**School drawer cabinet**

**Background**

Primary schools need a place in the classroom where each pupil keeps books and pencils. We want a long, low, floor-standing cabinet of twenty equal drawers, one per pupil, whose top serves as a counter. A drawer also serves as a tray: the pupil takes it out and carries it to a desk.

We are a school furniture works. We work solid wood, boards, steel tube and sheet, with a paint shop and upholstery, and buy in hardware, mouldings and castings. We expect to make 300 cabinets a year.

**Goals**

- Each drawer takes an A4 file (210 x 297 mm) lying flat, short edge to the front, beside a pencil box 100 mm wide, to a height of 90 mm, and 5 kg in all.
- A drawer that is only pulled opens at least 240 mm, then stops and stays level within 12 mm at its front. The stop holds a steady, level pull of 200 N.
- A pupil takes the drawer out without tools or latches.
- Opening or closing a full drawer takes no more than 50 N.
- An adult may sit on the top (750 N).

**Constraints**

- It fits a wall bay 1,800 mm long, under a sill at 850 mm, and takes no more than 500 mm of floor depth.
- Nothing projects from the shut front. Hands are up to 80 mm across four fingers, and fingers 20 mm thick.
- Standing free, with any five drawers full and open and the rest empty and shut, it does not tip when a pupil leans on an open front with 200 N.
- In use it stays up with all twenty full and open and the same pupil leaning. Caretakers can fix furniture to the wall.
- Two people carry it upstairs: no load above 45 kg.
- Floors are mopped: only the base may come within 40 mm of the floor.
- Rooms are heated and dry in winter, damp in summer.

---

## What twenty pupils ask of it

A full drawer weighs about 6.8 kg, or 67 N: 5 kg of contents, 2.1 dm³ of beech and 0.5 dm³ of plywood. The hard cases are a full drawer hanging from its tail, a pupil leaning 200 N on its front, and the cabinet tipping forward.

## Four columns of five

A column pitch of 390 mm and a row pitch of 130 mm give a case 4 x 390 + 18 = 1,578 mm long and 430 mm deep, 762 mm high with its top and base. Inside, a drawer is 342 x 378 mm, and 103 mm deep up to its back.

| Choice | Alternative | Why it loses |
|---|---|---|
| Four columns of five | Five columns of four | At 1,800 mm the pitch is 356 mm and the tray 309 mm wide; file and box need 310 |
| | Three columns of seven | Under 850 mm the row pitch is 105 mm, which leaves 79 mm of depth |
| Drawers hung on side runners | Sixteen 6 mm shelves | They add 8 kg and sixteen housed panels; forty runners weigh 1.8 kg |
| | Steel slides | Half of each slide stays on the tray, and two latches must be released |
| Stop cut into runner and drawer side | Turn buttons on the drawer backs | They need a rail between rows to catch, and there is none |
| Base reaching almost to the front | Base set back 60 mm | It tips at 151 N on an open front |
| Plywood case | MDF at 750 kg/m³ | It adds 9 kg and uses up the 45 kg |

## A drawer that stops, yet lifts out

Each runner is a waxed beech strip, 380 x 18 x 9.5 mm, let 2 mm into the wall. It enters a groove 18.5 mm high and 6 mm deep in the drawer side. Pushed in, the groove's closed end meets the runner's nose with the front flush.

Past half its travel the drawer tips, and its tail presses up under the runner. There a ramp 60 mm long rises to a square hook. The heel at the rear of the groove rides up it and meets the hook after 271 mm.

- **Droop:** the heel's rear corner rises 3 mm into the ramp, plus 0.5 mm of play, 111 mm behind the runner's front bearing point. The tilt is 3.5/111 = 0.032. The front, 305 mm ahead of that point, drops 9.6 mm.
- **Hook:** it engages about 2.5 mm over a width of 4.75 mm. At 200 N the stress is 200/(2 x 2.5 x 4.75) = 8 MPa on end grain, which bears around 50.
- **Release:** lifting the front level drops the heels clear. The tray leaves its runners at 391 mm.

At the stop the tail presses up with 67 x 106/111 = 64 N and the runners' front ends carry 131 N. With waxed friction of 0.15 that is 29 N. The slopes take about 8 N off when opening and add it when closing, so closing takes about 38 N with the contents centred. With a 5 kg file pushed against the front it takes about 45 N.

The front is 0.75 mm clear of the uprights on each side. The tail is guided by the runners' faces, with 1.25 mm each side.

## A front with nothing to bump into

The pull is a 96 x 32 mm slot with 3 mm rounded edges. The front is 16 mm beech. Five tails on each side enter it by 10 mm and leave 6 mm covering them, so the joint interlocks against the pull and does not show on the shut front.

## Walls that carry runners on both faces

Partitions are 18 mm plywood. Screws enter 13 mm from each face, so opposite screws would collide; uneven hole spacing puts them 20 mm apart. The housings carry the drawers, and the screws hold the runners in.

Plywood sheets vary in thickness, so housed edges are routed to 16 mm on the partitions and 10 mm on the bottom. The 6 mm back, glued in, stops racking along the length.

For a sitter between two walls, the 12 mm top sees 750 x 0.374/4 = 70 N m. Over its 406 mm width that is 7 MPa.

## Keeping it upright

The case without drawers holds 43.7 dm³ of plywood, 10.2 of beech and 9.4 of pine. At 550, 710 and 500 kg/m³ that is 36 kg. The base's long rails reach out to 10 mm behind the front.

About that edge, with one column full and open:

- the case restores 353 N x 0.223 m = 79 N m;
- fifteen shut, empty drawers restore 267 x 0.174 = 46 N m;
- five open drawers overturn with 334 x 0.082 = 27 N m.

The remaining 98 N m, at 0.281 m, allows 348 N on an open front. With 5 kg files pushed 40 mm forward, against the fronts, it allows 313 N.

With all twenty full and open it would fall. Two 6 mm holes through the rear top rail and back, 1,200 mm apart and 737 mm up, take wall screws. With the pupil leaning at an end column, the nearer one is pulled with about (30/2 + 56)/0.737 = 96 N, or (70/2 + 56)/0.737 = 123 N with all the files forward.

## Making 6,000 drawers a year

Three hundred cabinets pay for jigs and shared settings, but not for moulds.

| Pieces | Material | Process and what it asks |
|---|---|---|
| Top, bottom | 12 mm plywood | Routed; housings half the thickness |
| End panels, partitions | 18 mm plywood | Routed; depths count from one face |
| Back, drawer bottoms | 6 and 4 mm plywood | Panel saw; plain rectangles, the back drilled |
| Uprights, rails | Beech | Sawn and routed; mortises keep the cutter's round ends |
| Lippings | Beech | Mitred on the saw, rounded on the router |
| Runners | Waxed beech | Sawn, drilled and notched; hook edges stay square |
| Drawer fronts | Beech | Sawn; pull, sockets and groove routed |
| Drawer sides | Waxed beech | Sawn, dovetailed on end, grooved on both faces |
| Drawer backs | Beech | Sawn and grooved |
| Base rails and blocks | Pine | Sawn; long rails housed and drilled |

Faces that show on the shut cabinet are varnished and glue faces masked.

Bought for each cabinet: 80 wood screws 3 x 20, eight 4 x 35 and 27 panel pins 1.6 x 30. The fitter supplies two 5 x 80 wall screws with plugs to suit the wall.

## Assembly from the floor up

1. Glue the base, then fix the bottom on it and add the lower rails.
2. Join uprights to partitions and ends, and screw on the runners while the panels lie flat.
3. Stand the partitions in their housings, lay in the top rails and close the ends onto the tenons.
4. Lip the top, then glue and pin it down. Square the case and glue in the back.
5. Glue each drawer round its bottom. Finish, wax and slide the drawers in.
6. Screw the cabinet to the wall with the end columns' top drawers out.

## Check against the brief

| Target | Verdict |
|---|---|
| 1,800 x 500 x 850 mm | Met: 1,578 x 430 x 762 |
| File, box and 90 mm height | Met: 342 x 378 x 103 mm |
| 5 kg in each drawer | To be tested |
| Opens 240 mm, then stops, level within 12 mm | Missed: a pull that slants upward releases the drawer. Pulled level, it stops at 271 mm and droops 9.6 mm; droop to be tested on the changed stop |
| Stop holds a level 200 N | 8 MPa at the square hook by calculation; the undercut one to be tested |
| Out without tools or latches | Lift the front level and pull; on the changed stop, push back a little first: to be tried by pupils |
| 50 N to open or close | To be tested: 38 to 45 N waxed. Missed when worn dry: 67 N |
| 750 N on the top | 7 MPa in the plywood by calculation; a sitter on the front edge to be tested |
| Nothing projects; hand fits | Met: flush, 96 x 32 mm |
| Free-standing, 200 N lean | Tipping met: 313 N with the files forward. Runners to be tested |
| All drawers open, 200 N lean | Met only when fixed to a sound wall, which must hold 123 N at a screw |
| 45 kg to carry | Met: 36 kg with the drawers out |
| 40 mm above the floor | Met: 47 mm |
| Dry winters, damp summers | Met at the fronts: 3 - 2.2 = 0.8 mm of gap is left |
| 300 a year | Not shown: the processes suit the works, but the hours for 300 cabinets and their 6,000 drawers have to be worked out |

The model does not yet have the changed stop named below: it still has the square hook and heel, with no second pair.

Trade-offs I accept, save where I name a change:

- Worn dry, at a friction of 0.3, closing takes about 67 N even with the contents centred. That misses the 50 N and stays open: before release the runners need a facing that stays slippery, or the buyer must agree to have them waxed again, at an interval that a wear test has to set.
- A hard pull that slants upward releases the drawer. At the stop 67 x 106/305 = 23 N of lift is enough, and 6.8 kg can land on a pupil's feet. A drawer that is only pulled must stop, so this need is missed. Before release, hook and heel must be undercut to let go only when the drawer is pushed back a little and lifted, and a second pair just behind them, on the runner's upper edge, must catch a drawer that comes lifted. The slope of the undercut, the place and depth of the second pair, and the wood that they leave in runner and side have still to be worked out. Both must be tested for droop, at 200 N and with slanting pulls from shut.
- The fronts are 127 mm high, which leaves open gaps of 130 - 127 = 3 mm. A beech front moves about 1.7% over the year, or 2.2 mm, so with gaps of 2 mm, fronts made very dry could rub in a damp summer.
- A drawer at its stop can rest on the front of one that is two thirds open below. Its side drops about 7 mm there, and with fronts 127 mm high and sides 120 mm the gap is 130 - 127/2 - 120/2 = 6.5 mm. The lower drawer then drags as it closes, so the sides' lower edges must be raised, by a height still to be worked out.
- Where the drawer back's housing crosses the runner groove, only 3 mm of the side is left.

design.py (build123d, millimetres) builds the pieces and their assembly, and ends with product, the parts list, where each made piece names the folder of its shop programs. Its other words: bodies: what moves as one, the first standing still; joins: how the copies of a body hold; joints: a tree, each at 0 in the pose drawn; stops: copies that meet at the end of a range; order: each copy with the way it comes from, and how far; show: about six seconds of the product at work; comes_out: pulls right out; carries: the load of its use; yearly: how many are made in a year; spec: the ratings, loads, sizes and flows of such a product.

FILE: design.py
"""School cabinet of fir plywood and beech, with twenty side-hung drawers. The drawers face +x."""
from math import radians, tan

from build123d import *


# Case
DEPTH = 430
COLUMNS, COLUMN_PITCH = 4, 390
ROWS, ROW_PITCH, ROW_GAP = 5, 130, 3
UPRIGHT_W, UPRIGHT_R = 40, 3
WALL_T, PROUD = 18, 2  # ends and partitions, and how far the front uprights stand proud of them inside
RAIL_H, RAIL_SETBACK = 25, 2  # the lower front rail stands back from the uprights
RAIL_W = 25
BOTTOM_T, BACK_T = 12, 6
FIXING_D, FIXING_PITCH = 6, 1200  # holes through rear top rail and back, for two 5 x 80 pan-head wall screws

# Top
TOP_T, LIPPING_W = 12, 12
NOSE_R, EDGE_R = 6, 2  # on the end lippings, and on the long ones
PINS, PIN_PITCH, PIN_INSET, PIN_HEAD = 9, 188, 19, 2.6  # rows of panel pins through the top and its front lipping
PIN_D, PIN_L, PIN_PROUD = 1.6, 30, 0.1  # driven home, but not punched under

# Joints of the case
FIT, GLUE_ROOM = 0.2, 0.5  # play across a glued joint, and behind a tongue or tenon
TONGUE_T, TONGUE_L = 6, 8
TENON_T, TENON_L = 8, 14
HOUSING, BACK_REBATE, LAP_T = 6, 12, 8
NOTCH_R = 5.5  # inside corners of the panels
# Plywood is up to 1 off its thickness (EN 315), so the case's tongues and housed edges are routed to size.
WALL_EDGE, BOTTOM_EDGE, EDGE_W = 16, 10, 9  # thicknesses left at the housed edges, and their width

# Runners
RUNNER_L, RUNNER_H, RUNNER_T, RUNNER_HOUSING = 380, 18, 9.5, 2
RUNNER_HOLES = (-140, 160)  # uneven, so that the screws on the two faces of a partition miss each other
RUNNER_SCREW_D, RUNNER_SCREW_L, RUNNER_PILOT = 3, 20, 2  # countersunk wood screw 3 x 20
SCREW_SUNK, SCREW_PLAY, PILOT_OVER = 0.5, 0.5, 1  # at a screw's head, shank and tip

# Drawers
SIDE_GAP, FRONT_R = 0.75, 1.5  # running gap at each side, and the eased edge of the front
PULL_L, PULL_H, PULL_R = 96, 32, 3  # cut-out for four fingers
FRONT_T = 16
SIDE_L, SIDE_H, SIDE_T = 410, 120, 12
TRACK_W, TRACK_DEPTH = 18.5, 6  # the groove that rides on the runner
TAILS, TAIL_PITCH, TAIL_L, TAIL_T = 5, 25, 10, 11  # machine-cut lapped dovetails
SOCKET_D, TAIL_SLOPE = 12, 8  # a slope of 1 in 7
DRAWER_BACK_H, DRAWER_BACK_T, DRAWER_BACK_INSET, DRAWER_HOUSING = 115, 10, 12, 3
TRAY_T, GROOVE_W, GROOVE_DEPTH = 4, 4.8, 5  # the drawer's bottom and its groove

# Outward stop. Past half its stroke a drawer tips on the runners' noses, and the heel at the rear of each track rides
# up a notch under the runner until it meets the hook. With the front lifted the heels pass, and the tray comes out.
HOOK_X, HEEL_L = 85, 15  # the hook's place on the runner, and the heel's length
HOOK_RAMP, HEEL_RAMP, CATCH_DEPTH, CATCH_R = 60, 90, 4, 1.5  # the notches that form them

# Plinth
PLINTH_L, PLINTH_W, PLINTH_H, PLINTH_T = 1450, 360, 60, 25
TOE = 25  # the long rails reach out under the case's lower rails, against tipping
BLOCK_W, BLOCK_H = 40, 50
PLINTH_SCREW_D, PLINTH_SCREW_L, PLINTH_PILOT = 4, 35, 2.6  # countersunk wood screw 4 x 35

# Sizes that follow. Heights in the case count from its lower edge, which is CASE_Z above the floor.
FACE_X = DEPTH / 2
CASE_L = COLUMNS * COLUMN_PITCH + WALL_T
CASE_H = ROWS * ROW_PITCH + ROW_GAP + 2 * RAIL_H
CASE_Z = PLINTH_H + BOTTOM_T - RAIL_H
TOP_W, TOP_L = DEPTH - 2 * LIPPING_W, CASE_L - 2 * LIPPING_W
TOP_TONGUE = (WALL_T + WALL_EDGE) / 2 - LIPPING_W
PANEL_W = DEPTH - 2 * UPRIGHT_W
CORNER_T, MIDDLE_T = WALL_T + PROUD, WALL_T + 2 * PROUD
INSIDE_L = CASE_L - 2 * CORNER_T
FRONT_RAIL_X, REAR_RAIL_X = FACE_X - RAIL_W / 2, BACK_T + RAIL_W / 2 - FACE_X
PIN_X = (PIN_INSET - FACE_X, FACE_X - PIN_INSET, FACE_X - LIPPING_W / 2)
WALL_Y = [(k - COLUMNS / 2) * COLUMN_PITCH for k in range(COLUMNS + 1)]
COLUMN_Y = [y + COLUMN_PITCH / 2 for y in WALL_Y[:-1]]
ROW_Z = [CASE_H / 2 + (k - (ROWS - 1) / 2) * ROW_PITCH for k in range(ROWS)]
FRONT_W, FRONT_H = COLUMN_PITCH - MIDDLE_T - 2 * SIDE_GAP, ROW_PITCH - ROW_GAP
TRAY_W, TRAY_L = FRONT_W - 2 * SIDE_T, SIDE_L - TAIL_L - DRAWER_BACK_INSET - DRAWER_BACK_T  # inside: takes A4 flat
GROOVE_Z = -(TAILS - 1) / 2 * TAIL_PITCH  # the lowest tail hides the groove's end
TRACK_END = RUNNER_L / 2 - FACE_X + FRONT_T  # it meets the runner's nose when the front is flush
HEEL_X = TAIL_L - SIDE_L + HEEL_L
FIXING_Y = (-FIXING_PITCH / 2, FIXING_PITCH / 2)
PLINTH_X = (PLINTH_W - PLINTH_T) / 2
TOE_H = CASE_Z - 1  # just clear of the lower rails, so that the case seats on its bottom
CROSS_RAIL_Y = [k * (PLINTH_L - PLINTH_T) / 2 for k in (-1, 0, 1)]
RUNNER_PILOT_DEPTH = RUNNER_SCREW_L + SCREW_SUNK + PILOT_OVER - RUNNER_T + RUNNER_HOUSING
PLINTH_PILOT_DEPTH = PLINTH_SCREW_L + SCREW_SUNK + PILOT_OVER - BOTTOM_T

MIN, MID, MAX = Align.MIN, Align.CENTER, Align.MAX
STANDING, HANGING = (MID, MID, MIN), (MID, MID, MAX)


def make_top():
    with BuildPart() as top:
        Box(TOP_W, TOP_L, TOP_T, align=STANDING)
        with Locations([(0, y) for y in WALL_Y]):  # housings for ends and partitions
            Box(DEPTH, WALL_EDGE + FIT, HOUSING, align=STANDING, mode=Mode.SUBTRACT)
    return top.part


def lipping(length, edge_r, tip_r):
    """A mitred strip along y, its glue face at x = 0. Its tips are rounded like the strips that they meet."""
    tip, heel = length / 2, length / 2 - LIPPING_W
    with BuildPart() as strip:
        with BuildSketch():
            Polygon((0, -heel), (LIPPING_W, -tip), (LIPPING_W, tip), (0, heel), align=None)
            RectangleRounded(2 * LIPPING_W, length, UPRIGHT_R, mode=Mode.INTERSECT)
        extrude(amount=TOP_T)
        for plane, width, radius in ((Plane.XZ, 2 * LIPPING_W, edge_r), (Plane.YZ, length, tip_r)):
            with BuildSketch(plane):
                RectangleRounded(width, 2 * TOP_T, radius)
            extrude(amount=length, both=True, mode=Mode.INTERSECT)
    return strip.part


def make_long_lipping():
    return lipping(CASE_L, EDGE_R, NOSE_R)


def make_end_lipping():
    return lipping(DEPTH, NOSE_R, EDGE_R)


def runner_seats(pilot_depth=RUNNER_PILOT_DEPTH):
    """What the housings and pilot holes of five runners take out of the +y face of a wall and its uprights."""
    with BuildPart() as seats:
        with BuildSketch(Plane.XZ.offset(-MIDDLE_T / 2)), Locations([(0, z) for z in ROW_Z]):
            SlotOverall(RUNNER_L + FIT, RUNNER_H + FIT)
        extrude(amount=PROUD + RUNNER_HOUSING)
        with BuildSketch(Plane.XZ.offset(-WALL_T / 2)), Locations([(x, z) for x in RUNNER_HOLES for z in ROW_Z]):
            Circle(RUNNER_PILOT / 2)
        extrude(amount=pilot_depth)
    return seats.part


def make_end_panel():
    """The inner face is +y."""
    with BuildPart() as panel:
        with BuildSketch():
            Rectangle(PANEL_W, WALL_T)
            Rectangle(PANEL_W + 2 * TONGUE_L, TONGUE_T)
        extrude(amount=CASE_H)
        with Locations((0, WALL_EDGE / 2, CASE_H)):  # tongue into the top
            Box(PANEL_W, TOP_TONGUE, HOUSING, align=(MID, MAX, MIN))
        with Locations((0, WALL_T / 2, RAIL_H - BOTTOM_EDGE / 2)):  # housing for the bottom
            Box(PANEL_W, HOUSING, BOTTOM_EDGE + FIT, align=(MID, MAX, MID), mode=Mode.SUBTRACT)
        add(runner_seats(), mode=Mode.SUBTRACT)
    return panel.part


def make_partition():
    with BuildPart() as partition:
        with BuildSketch(Plane.XZ) as outline:
            with Locations((-PANEL_W / 2, RAIL_H - HOUSING)):
                Rectangle(PANEL_W + TONGUE_L, CASE_H - RAIL_H + 2 * HOUSING, align=MIN)
            with Locations((0, CASE_H / 2)):  # it reaches the back between the rear rails
                Rectangle(FACE_X - BACK_T, CASE_H - 2 * RAIL_H, align=(MAX, MID))
            fillet(outline.vertices().group_by(Axis.X)[1].sort_by(Axis.Y)[1:3], NOTCH_R)
        extrude(amount=WALL_T / 2, both=True)
        with Locations((PANEL_W / 2, 0)), GridLocations(0, WALL_T + TONGUE_T, 1, 2):  # cheeks of the tongue
            Box(TONGUE_L, WALL_T, CASE_H + HOUSING, align=(MIN, MID, MIN), mode=Mode.SUBTRACT)
        with PolarLocations(0, 2):
            add(runner_seats(WALL_T), mode=Mode.SUBTRACT)
            with Locations([(0, WALL_EDGE / 2, z) for z in (RAIL_H - HOUSING, CASE_H + HOUSING - EDGE_W)]):
                Box(DEPTH, WALL_T, EDGE_W, align=(MID, MIN, MIN), mode=Mode.SUBTRACT)  # housed edges
    return partition.part


def corner_upright(rebate):
    """Its rounded outer corner is on the z axis. Both ends are alike, so it serves either end of the case."""
    with BuildPart() as upright:
        Box(UPRIGHT_W, CORNER_T, CASE_H, align=(MAX, MIN, MID))
        fillet(upright.edges().filter_by(Axis.Z).sort_by_distance((0, 0, 0))[0], UPRIGHT_R)
        with Locations((-UPRIGHT_W, WALL_T / 2)):  # groove for the end panel
            Box(TONGUE_L + GLUE_ROOM, TONGUE_T + FIT, CASE_H, align=(MIN, MID, MID), mode=Mode.SUBTRACT)
        with BuildSketch(Plane.XZ.offset(-CORNER_T)):  # open mortises for the rails
            with Locations((-rebate - RAIL_W / 2, 0)), GridLocations(0, CASE_H, 1, 2):
                SlotCenterToCenter(2 * RAIL_H, TENON_T + FIT, rotation=90)
        extrude(amount=TENON_L + GLUE_ROOM, mode=Mode.SUBTRACT)
        with Locations((-FACE_X, WALL_T / 2, -CASE_H / 2)):
            add(runner_seats(), mode=Mode.SUBTRACT)
        if rebate:  # for the back
            with Locations((0, CORNER_T)):
                Box(rebate, BACK_REBATE, CASE_H, align=(MAX, MAX, MID), mode=Mode.SUBTRACT)
    return upright.part


def make_front_upright():
    return corner_upright(rebate=0)


def make_rear_upright():
    with BuildPart() as upright:
        add(corner_upright(rebate=BACK_T))
        with Locations((0, WALL_T)):  # flush with the end panel where the drawers pass
            Box(UPRIGHT_W, PROUD, CASE_H - 2 * RAIL_H, align=(MAX, MIN, MID), mode=Mode.SUBTRACT)
    return upright.part


def make_middle_upright():
    """The face is at x = 0. It passes behind the top rail and laps over the lower one."""
    with BuildPart() as upright:
        with BuildSketch(Plane.XZ):
            Rectangle(UPRIGHT_W, CASE_H, align=(MAX, MIN))
            with Locations((0, CASE_H)):
                Rectangle(RAIL_W, RAIL_H, align=MAX, mode=Mode.SUBTRACT)
            with Locations((-LAP_T, RAIL_H)):
                Rectangle(UPRIGHT_W, RAIL_H, align=MAX, mode=Mode.SUBTRACT)
        extrude(amount=MIDDLE_T / 2, both=True)
        with Locations((-UPRIGHT_W, 0)):  # groove for the partition
            Box(TONGUE_L + GLUE_ROOM, TONGUE_T + FIT, CASE_H, align=(MIN, MID, MIN), mode=Mode.SUBTRACT)
        with Locations((-FACE_X, 0)), PolarLocations(0, 2):
            add(runner_seats(), mode=Mode.SUBTRACT)
    return upright.part


def make_top_rail():
    with BuildPart() as rail:
        with BuildSketch():
            Rectangle(RAIL_W, INSIDE_L)
            Rectangle(TENON_T, INSIDE_L + 2 * TENON_L)
        extrude(amount=RAIL_H)
    return rail.part


def make_rear_top_rail():
    with BuildPart() as rail:
        add(make_top_rail())
        with Locations(Plane.YZ), Locations([(y, RAIL_H / 2) for y in FIXING_Y]):
            Hole(FIXING_D / 2)
    return rail.part


def make_lower_rear_rail():
    with BuildPart() as rail:
        add(make_top_rail())
        with Locations((-RAIL_W / 2, 0, RAIL_H)):  # rebate for the bottom
            Box(HOUSING, INSIDE_L, BOTTOM_EDGE, align=(MIN, MID, MAX), mode=Mode.SUBTRACT)
    return rail.part


def make_lower_front_rail():
    with BuildPart() as rail:
        add(make_lower_rear_rail())
        split(bisect_by=Plane.YZ.offset(RAIL_W / 2 - RAIL_SETBACK), keep=Keep.BOTTOM)
        with Locations([(RAIL_W / 2, y) for y in WALL_Y[1:-1]]):  # notches for the middle uprights
            Box(LAP_T, MIDDLE_T + FIT, RAIL_H, align=(MAX, MID, MIN), mode=Mode.SUBTRACT)
    return rail.part


def make_bottom():
    middle = ((FRONT_RAIL_X + REAR_RAIL_X) / 2, 0)
    width, length = FRONT_RAIL_X - REAR_RAIL_X - RAIL_W + 2 * HOUSING, CASE_L - 2 * (WALL_T - HOUSING)
    with BuildPart() as bottom:
        with BuildSketch() as outline:
            with Locations(middle):
                Rectangle(width, INSIDE_L - FIT)
            Rectangle(PANEL_W - 2 * NOTCH_R, length)
            fillet(outline.vertices().sort_by_distance((0, 0, 0))[:4], NOTCH_R)
        extrude(amount=-BOTTOM_EDGE)
        with Locations(middle):  # the sheet's full thickness, inside the housed edges
            Box(width - 2 * EDGE_W, length - 2 * EDGE_W, BOTTOM_T, align=HANGING)
        with Locations([(0, y) for y in WALL_Y[1:-1]]):
            Box(DEPTH, WALL_EDGE + FIT, HOUSING, align=HANGING, mode=Mode.SUBTRACT)
        with GridLocations(2 * PLINTH_X, COLUMN_PITCH, 2, COLUMNS):
            CounterSinkHole((PLINTH_SCREW_D + SCREW_PLAY) / 2, PLINTH_SCREW_D + SCREW_SUNK, counter_sink_angle=90)
    return bottom.part


def make_back():
    with BuildPart() as back:
        Box(BACK_T, INSIDE_L + 2 * (BACK_REBATE - GLUE_ROOM), CASE_H, align=(MIN, MID, MIN))
        with Locations(Plane.YZ), Locations([(y, CASE_H - RAIL_H / 2) for y in FIXING_Y]):
            Hole(FIXING_D / 2)
    return back.part


def notch(ramp, depth):
    """A notch in an edge along x: its square face is at the origin, and its ramp runs out at x = ramp."""
    with BuildSketch() as outline:
        Polygon((0, 0), (ramp, 0), (0, depth), align=None)
        fillet(outline.vertices().sort_by_distance((0, depth))[0], CATCH_R)
    return outline.sketch


def runner(hand):
    """hand: 1 for the right runner, whose front end is -x, and -1 for the left. The lower edge is +y."""
    with BuildPart() as strip:
        with BuildSketch():
            SlotOverall(RUNNER_L, RUNNER_H)
            with Locations((-hand * HOOK_X, RUNNER_H / 2)):
                add(notch(hand * HOOK_RAMP, -CATCH_DEPTH), mode=Mode.SUBTRACT)
        extrude(amount=-RUNNER_T)
        with Locations([(x, 0) for x in RUNNER_HOLES]):
            CounterSinkHole((RUNNER_SCREW_D + SCREW_PLAY) / 2, RUNNER_SCREW_D + SCREW_SUNK, counter_sink_angle=90)
    return strip.part


def make_left_runner():
    return runner(hand=-1)


def make_right_runner():
    return runner(hand=1)


def make_plinth_rail():
    with BuildPart() as rail:
        Box(PLINTH_T, PLINTH_L, PLINTH_H, align=STANDING)
        with Locations((PLINTH_T / 2, 0)):
            Box(TOE, PLINTH_L, TOE_H, align=(MIN, MID, MIN))
        with Locations([(-PLINTH_T / 2, y) for y in CROSS_RAIL_Y]):
            Box(HOUSING, PLINTH_T + FIT, PLINTH_H, align=(MIN, MID, MIN), mode=Mode.SUBTRACT)
        with Locations([(0, y, PLINTH_H) for y in COLUMN_Y]):
            Hole(PLINTH_PILOT / 2, PLINTH_PILOT_DEPTH)
    return rail.part


def make_plinth_cross_rail():
    with BuildPart() as rail:
        Box(PLINTH_W - 2 * (PLINTH_T - HOUSING), PLINTH_T, PLINTH_H, align=STANDING)
    return rail.part


def make_corner_block():
    with BuildPart() as block:
        with BuildSketch():
            Polygon((0, 0), (BLOCK_W, 0), (0, BLOCK_W), align=None)
        extrude(amount=-BLOCK_H)
    return block.part


def dovetails(width):
    """A row of round-backed tails, or the sockets that they seat in. The shoulder is x = 0, the outer face y = 0."""
    tip = width / 2
    with BuildPart() as tail:
        with BuildSketch(Plane.XZ) as half:
            Polygon((0, 0), (TAIL_L, 0), (TAIL_L, tip), (0, tip - TAIL_L * tan(radians(TAIL_SLOPE))), align=None)
        extrude(amount=TAIL_T - tip, dir=(0, 1, 0))
        mirror(about=Plane.XY)
        revolve(half.sketch, Axis.X, 180)
    return [Pos(0, tip - TAIL_T, GROOVE_Z + k * TAIL_PITCH) * tail.part for k in range(TAILS)]


def make_drawer_front():
    """The inner face is at x = 0."""
    with BuildPart() as front:
        with BuildSketch(Plane.YZ):
            Rectangle(FRONT_W, FRONT_H)
            SlotOverall(PULL_L, PULL_H, mode=Mode.SUBTRACT)
        extrude(amount=FRONT_T)
        fillet([edge for face in front.faces().filter_by(Axis.X) for edge in face.inner_wires()[0].edges()], PULL_R)
        fillet(front.faces().sort_by(Axis.X)[-1].outer_wire().edges(), FRONT_R)
        sockets = [Pos(0, FRONT_W / 2) * tail for tail in dovetails(SOCKET_D)]
        add(sockets + [socket.mirror(Plane.XZ) for socket in sockets], mode=Mode.SUBTRACT)
        with Locations((0, 0, GROOVE_Z)):
            Box(GROOVE_DEPTH, FRONT_W, GROOVE_W, align=(MIN, MID, MID), mode=Mode.SUBTRACT)
    return front.part


def make_right_drawer_side():
    with BuildPart() as side:
        Box(SIDE_L - TAIL_L, SIDE_T, SIDE_H, align=(MAX, MAX, MID))
        add(dovetails(SOCKET_D - FIT))
        with BuildSketch(Plane.XZ):  # stopped groove for the runner, and the notch ahead of its heel
            with Locations((TRACK_END, 0)):
                SlotOverall(SIDE_L, TRACK_W, align=(MAX, MID))
            with Locations((HEEL_X, -TRACK_W / 2)):
                add(notch(HEEL_RAMP, -CATCH_DEPTH))
        extrude(amount=TRACK_DEPTH, mode=Mode.SUBTRACT)
        with Locations((TAIL_L, -SIDE_T, GROOVE_Z)):  # groove for the bottom
            Box(SIDE_L, GROOVE_DEPTH, GROOVE_W, align=(MAX, MIN, MID), mode=Mode.SUBTRACT)
        with Locations((-TRAY_L - DRAWER_BACK_T / 2, -SIDE_T)):  # housing for the back
            Box(DRAWER_BACK_T + FIT, DRAWER_HOUSING, SIDE_H, align=(MID, MIN, MID), mode=Mode.SUBTRACT)
    return side.part


def make_left_drawer_side():
    with BuildPart() as side:
        add(make_right_drawer_side())
        mirror(about=Plane.XZ, mode=Mode.REPLACE)
    return side.part


def make_drawer_back():
    with BuildPart() as back:
        with Locations((0, 0, -SIDE_H / 2)):
            Box(DRAWER_BACK_T, TRAY_W + 2 * DRAWER_HOUSING, DRAWER_BACK_H, align=(MAX, MID, MIN))
        with Locations((0, 0, GROOVE_Z)):
            Box(GROOVE_DEPTH, FRONT_W, GROOVE_W, align=(MAX, MID, MID), mode=Mode.SUBTRACT)
    return back.part


def make_drawer_bottom():
    lap = GROOVE_DEPTH - GLUE_ROOM
    with BuildPart() as bottom:
        Box(TRAY_L + 2 * lap, TRAY_W + 2 * lap, TRAY_T, align=STANDING)
    return bottom.part


def countersunk(d, length, head):
    """A pointed shank under a 90 degree head, whose top is at z = 0."""
    with BuildPart() as fastener:
        with BuildSketch(Plane.XZ):
            Polygon((0, 0), (0, -length), (0.1, -length), (d / 2, 1.2 * d - length), (d / 2, (d - head) / 2),
                    (head / 2, 0), align=None)
        revolve(axis=Axis.Z)
    return fastener.part


def make_runner_screw():
    return countersunk(RUNNER_SCREW_D, RUNNER_SCREW_L, 2 * RUNNER_SCREW_D)


def make_plinth_screw():
    return countersunk(PLINTH_SCREW_D, PLINTH_SCREW_L, 2 * PLINTH_SCREW_D)


def make_panel_pin():
    return countersunk(PIN_D, PIN_L, PIN_HEAD)


def copies(piece, places):
    return [place * piece for place in places]


if __name__ == "__main__":
    top_z = CASE_Z + CASE_H
    turned = Rot(Z=180)
    both_ways = [Rot(), turned]
    front_corners = [Pos(FACE_X, 0, CASE_Z + CASE_H / 2) * Rot(X=a) * Pos(0, -CASE_L / 2) for a in (0, 180)]
    on_wall = Pos(0, (WALL_T - COLUMN_PITCH) / 2 + RUNNER_T - RUNNER_HOUSING) * Rot(X=-90)

    left_runners, right_runners = [[Pos(0, y, CASE_Z + z) * way * on_wall for y in COLUMN_Y for z in ROW_Z]
                                   for way in both_ways]
    runner_screws = [place * Pos(x, 0, -SCREW_SUNK) for place in left_runners + right_runners for x in RUNNER_HOLES]
    plinth_screws = [Pos(x, y, CASE_Z + RAIL_H - SCREW_SUNK) for x in (PLINTH_X, -PLINTH_X) for y in COLUMN_Y]
    blocks = [way * Pos(PLINTH_X, y, PLINTH_H) * Rot(Z=a) * Pos(PLINTH_T / 2, PLINTH_T / 2)
              for way in both_ways for a, ys in ((90, CROSS_RAIL_Y[:2]), (180, CROSS_RAIL_Y[1:])) for y in ys]
    pins = [Pos(x, (k - PINS // 2) * PIN_PITCH, top_z + TOP_T + PIN_PROUD) for x in PIN_X for k in range(PINS)]

    drawers = [Pos(FACE_X - FRONT_T, y, CASE_Z + z) for y in COLUMN_Y for z in ROW_Z]
    in_groove = Pos(-TRAY_L / 2, 0, GROOVE_Z - GROOVE_W / 2)

    assembly = Compound(children=[
        Pos(0, 0, top_z) * make_top(),  # Top-1
        *copies(make_long_lipping(), [way * Pos(TOP_W / 2, 0, top_z) for way in both_ways]),  # Long lipping
        *copies(make_end_lipping(), [Rot(Z=a) * Pos(TOP_L / 2, 0, top_z) for a in (-90, 90)]),  # End lipping
        *copies(make_panel_pin(), pins),  # Panel pin
        *copies(make_end_panel(), [way * Pos(0, WALL_Y[0], CASE_Z) for way in both_ways]),  # End panel
        *copies(make_front_upright(), front_corners),  # Front upright
        *copies(make_rear_upright(), [turned * place for place in reversed(front_corners)]),  # Rear upright
        *copies(make_partition(), [Pos(0, y, CASE_Z) for y in WALL_Y[1:-1]]),  # Partition
        *copies(make_middle_upright(), [Pos(FACE_X, y, CASE_Z) for y in WALL_Y[1:-1]]),  # Middle upright
        Pos(FRONT_RAIL_X, 0, top_z - RAIL_H) * make_top_rail(),  # Top rail-1
        Pos(REAR_RAIL_X, 0, top_z - RAIL_H) * make_rear_top_rail(),  # Rear top rail-1
        Pos(FRONT_RAIL_X, 0, CASE_Z) * make_lower_front_rail(),  # Lower front rail-1
        Pos(REAR_RAIL_X, 0, CASE_Z) * turned * make_lower_rear_rail(),  # Lower rear rail-1
        Pos(0, 0, CASE_Z + RAIL_H) * make_bottom(),  # Bottom-1
        Pos(-FACE_X, 0, CASE_Z) * make_back(),  # Back-1
        *copies(make_left_runner(), left_runners),  # Left runner
        *copies(make_right_runner(), right_runners),  # Right runner
        *copies(make_runner_screw(), runner_screws),  # Runner screw
        *copies(make_plinth_rail(), [way * Pos(PLINTH_X, 0) for way in both_ways]),  # Plinth rail
        *copies(make_plinth_cross_rail(), [Pos(0, y) for y in CROSS_RAIL_Y]),  # Plinth cross rail
        *copies(make_corner_block(), blocks),  # Corner block
        *copies(make_plinth_screw(), plinth_screws),  # Plinth screw
        *copies(make_drawer_front(), drawers),  # Drawer front
        *copies(make_left_drawer_side(), [d * Pos(0, -FRONT_W / 2) for d in drawers]),  # Left drawer side
        *copies(make_right_drawer_side(), [d * Pos(0, FRONT_W / 2) for d in drawers]),  # Right drawer side
        *copies(make_drawer_back(), [d * Pos(-TRAY_L, 0) for d in drawers]),  # Drawer back
        *copies(make_drawer_bottom(), [d * in_groove for d in drawers]),  # Drawer bottom
    ])

# Drawers and their runners count upward, column by column from -y.
DRAWERS = range(1, COLUMNS * ROWS + 1)
OPEN = HOOK_X - (FACE_X - FRONT_T + HEEL_X)  # here the hooks stop a drawer that hangs by its own weight
STROKE = TRACK_END + SIDE_L - TAIL_L  # lifted level past them, here it leaves its runners, to be carried as a tray
TOP_RAILS = ["Top rail-1", "Rear top rail-1"]
FRONT, REAR, LEFT, RIGHT, ABOVE = [1, 0, 0], [-1, 0, 0], [0, -1, 0], [0, 1, 0], [0, 0, 1]
AMBER_PLY, AMBER_BEECH = "#c46a26 varnished plywood", "#c9752c varnished beech"
# The plywood is Douglas fir. Square edges, except hooks and heels, are eased in sanding
MADE = {  # by wood and finish
    ("plywood", AMBER_PLY): ["Top", "End panel", "Back"],
    ("beech", AMBER_BEECH): ["Long lipping", "End lipping", "Front upright", "Rear upright", "Middle upright",
                             "Top rail", "Lower front rail", "Drawer front"],
    ("plywood", "plywood"): ["Partition", "Bottom", "Drawer bottom"],
    ("beech", "beech"): ["Rear top rail", "Lower rear rail", "Drawer back"],
    ("beech", "waxed beech"): ["Left runner", "Right runner", "Left drawer side", "Right drawer side"],
    ("pine", "#c46a26 varnished pine"): ["Plinth rail", "Plinth cross rail"],
    ("pine", "pine"): ["Corner block"],
}


def named(piece, count, skip=0):
    return [f"{piece}-{skip + k + 1}" for k in range(count)]


def put(names, way, travel):
    return {"put": names, "from": way, "travel": travel}


def screw_on_runners(face):
    """The steps for one of the eight wall faces: a column's left one, then its right one."""
    column, hand = divmod(face, 2)
    way, screws = (RIGHT, LEFT)[hand], ROWS * len(RUNNER_HOLES)
    return [put(named(("Left runner", "Right runner")[hand], ROWS, column * ROWS), way, 20),
            put(named("Runner screw", screws, (hand * COLUMNS + column) * screws), way, 30)]


GLUED = [
    *[(lip, "Top-1") for lip in named("Long lipping", 2) + named("End lipping", 2)],
    *[(long, end) for long in named("Long lipping", 2) for end in named("End lipping", 2)],
    *zip(named("Long lipping", 2) + named("End lipping", 2), TOP_RAILS + named("End panel", 2)),
    *[(f"{piece}-{n}", f"End panel-{n}") for piece in ("Front upright", "Rear upright") for n in (1, 2)],
    *zip(named("Middle upright", 3), named("Partition", 3)),
    *[(rail, upright) for rail in ("Top rail-1", "Lower front rail-1")
      for upright in named("Front upright", 2) + named("Middle upright", 3)],
    *[(rail, upright) for rail in ("Rear top rail-1", "Lower rear rail-1") for upright in named("Rear upright", 2)],
    *[(wall, deck) for wall in named("End panel", 2) + named("Partition", 3) for deck in ("Top-1", "Bottom-1")],
    *[(rail, "Top-1") for rail in TOP_RAILS],
    *[(rail, "Bottom-1") for rail in ("Lower front rail-1", "Lower rear rail-1")],
    *[("Back-1", rail) for rail in ("Rear top rail-1", "Lower rear rail-1")],
    *[("Back-1", other) for other in named("Rear upright", 2) + named("Partition", 3)],
    *[(cross, other) for cross in named("Plinth cross rail", 3) for other in ["Bottom-1", *named("Plinth rail", 2)]],
    *[(block, "Bottom-1") for block in named("Corner block", 8)],
    *[(block, f"Plinth rail-{k // 4 + 1}") for k, block in enumerate(named("Corner block", 8))],
    *[(block, f"Plinth cross rail-{n}") for block, n in zip(named("Corner block", 8), (1, 2, 2, 3, 3, 2, 2, 1))],
    *[(f"{hand} drawer side-{n}", f"Drawer {piece}-{n}")
      for n in DRAWERS for hand in ("Left", "Right") for piece in ("front", "back")],
    *[(f"Drawer bottom-{n}", f"Drawer front-{n}") for n in DRAWERS],
]

product = {
    "name": "School drawer cabinet",
    "yearly": 300,
    "pieces": {
        **{name: {"folder": name.lower().replace(" ", "_"), "material": wood, "finish": finish}
           for (wood, finish), names in MADE.items() for name in names},
        "Runner screw": {"bought": f"WOOD {RUNNER_SCREW_D}x{RUNNER_SCREW_L}"},
        "Plinth screw": {"bought": f"WOOD {PLINTH_SCREW_D}x{PLINTH_SCREW_L}"},
        "Panel pin": {"bought": f"panel pin nail {PIN_D} x {PIN_L}", "material": "steel", "finish": "steel"},
    },
    "bodies": {
        "case": ["Bottom-1"],
        **{f"drawer {n}": [f"{piece}-{n}" for piece in ("Drawer front", "Left drawer side", "Right drawer side",
                                                        "Drawer back", "Drawer bottom")] for n in DRAWERS},
    },
    "joins": [[a, b, "glue"] for a, b in GLUED],
    "joints": [{"name": f"pull {n}", "type": "slide", "on": "case", "moves": f"drawer {n}",
                "at": [FACE_X, COLUMN_Y[(n - 1) // ROWS], CASE_Z + ROW_Z[(n - 1) % ROWS]], "axis": FRONT,
                "range": [0, STROKE], "comes_out": True} for n in DRAWERS],
    "stops": [{"joint": f"pull {n}", "at": 0,  # the right side meets its runner as well
               "between": [f"Left drawer side-{n}", f"Left runner-{n}"]} for n in DRAWERS],
    "order": [  # case and drawers are sanded and finished before the last step
        {"put": named("Plinth rail", 2)},
        put(named("Plinth cross rail", 3), ABOVE, 100),
        put(named("Corner block", 8), ABOVE, 100),
        put(["Bottom-1"], ABOVE, 30),
        put(named("Plinth screw", 2 * COLUMNS), ABOVE, 50),
        put(["Lower front rail-1"], FRONT, 30),
        put(["Lower rear rail-1"], REAR, 30),
        *[{"group": f"partition-{n}", "steps": [
            {"put": [f"Partition-{n}"]},
            put([f"Middle upright-{n}"], FRONT, 30),
            *screw_on_runners(2 * n - 1),
            *screw_on_runners(2 * n)]} for n in range(1, COLUMNS)],
        put(named("@partition", 3), ABOVE, 40),
        put(TOP_RAILS, ABOVE, 40),
        *[{"group": f"end-{n}", "steps": [
            {"put": [f"End panel-{n}"]},
            put([f"Front upright-{n}"], FRONT, 30),
            put([f"Rear upright-{n}"], REAR, 30),
            *screw_on_runners(face)]} for n, face in ((1, 0), (2, 2 * COLUMNS - 1))],
        put(["@end-1"], LEFT, 40),
        put(["@end-2"], RIGHT, 40),
        {"group": "top", "steps": [
            {"put": ["Top-1"]},
            put(["Long lipping-1"], FRONT, 30),
            put(["Long lipping-2"], REAR, 30),
            put(["End lipping-1"], LEFT, 30),
            put(["End lipping-2"], RIGHT, 30)]},
        put(["@top"], ABOVE, 30),
        put(named("Panel pin", len(PIN_X) * PINS), ABOVE, 40),
        put(["Back-1"], REAR, 30),
        *[{"group": f"drawer-{n}", "steps": [
            {"put": [f"Drawer front-{n}"]},
            put([f"Left drawer side-{n}"], LEFT, 30),
            put([f"Drawer bottom-{n}"], RIGHT, 380),
            put([f"Drawer back-{n}"], RIGHT, 380),
            put([f"Right drawer side-{n}"], RIGHT, 30)]} for n in DRAWERS],
        put(named("@drawer", len(DRAWERS)), FRONT, DEPTH),
    ],
    "show": [
        {"move": {"pull 5": OPEN}, "seconds": 1.2},
        {"move": {"pull 9": 240, "pull 18": 200}, "seconds": 1.2},
        {"move": {"pull 5": 0, "pull 2": 260}, "seconds": 1.2},
        {"move": {"pull 9": 0, "pull 18": 0, "pull 15": OPEN}, "seconds": 1.2},
        {"move": {"pull 2": 0, "pull 15": 0}, "seconds": 1.2},
    ],
    # It stands free with one column of full drawers at their stops and 300 N on an open front. Seventeen full drawers
    # open would tip it, so in a classroom it is screwed to the wall by its fixing holes, with plugs to suit the wall.
    "carries": [{"on": ["Top-1"], "newtons": 750},  # a sitter
                *[{"on": [f"Drawer bottom-{n}"], "newtons": 50} for n in DRAWERS]],  # 5 kg in each drawer
    "spec": {"size": [CASE_L, DEPTH, CASE_Z + CASE_H + TOP_T],
             "work": [{"drive": "pull 5", "by": "hand", "out": "pull 5", "travel": STROKE}]},  # all drawers alike
}
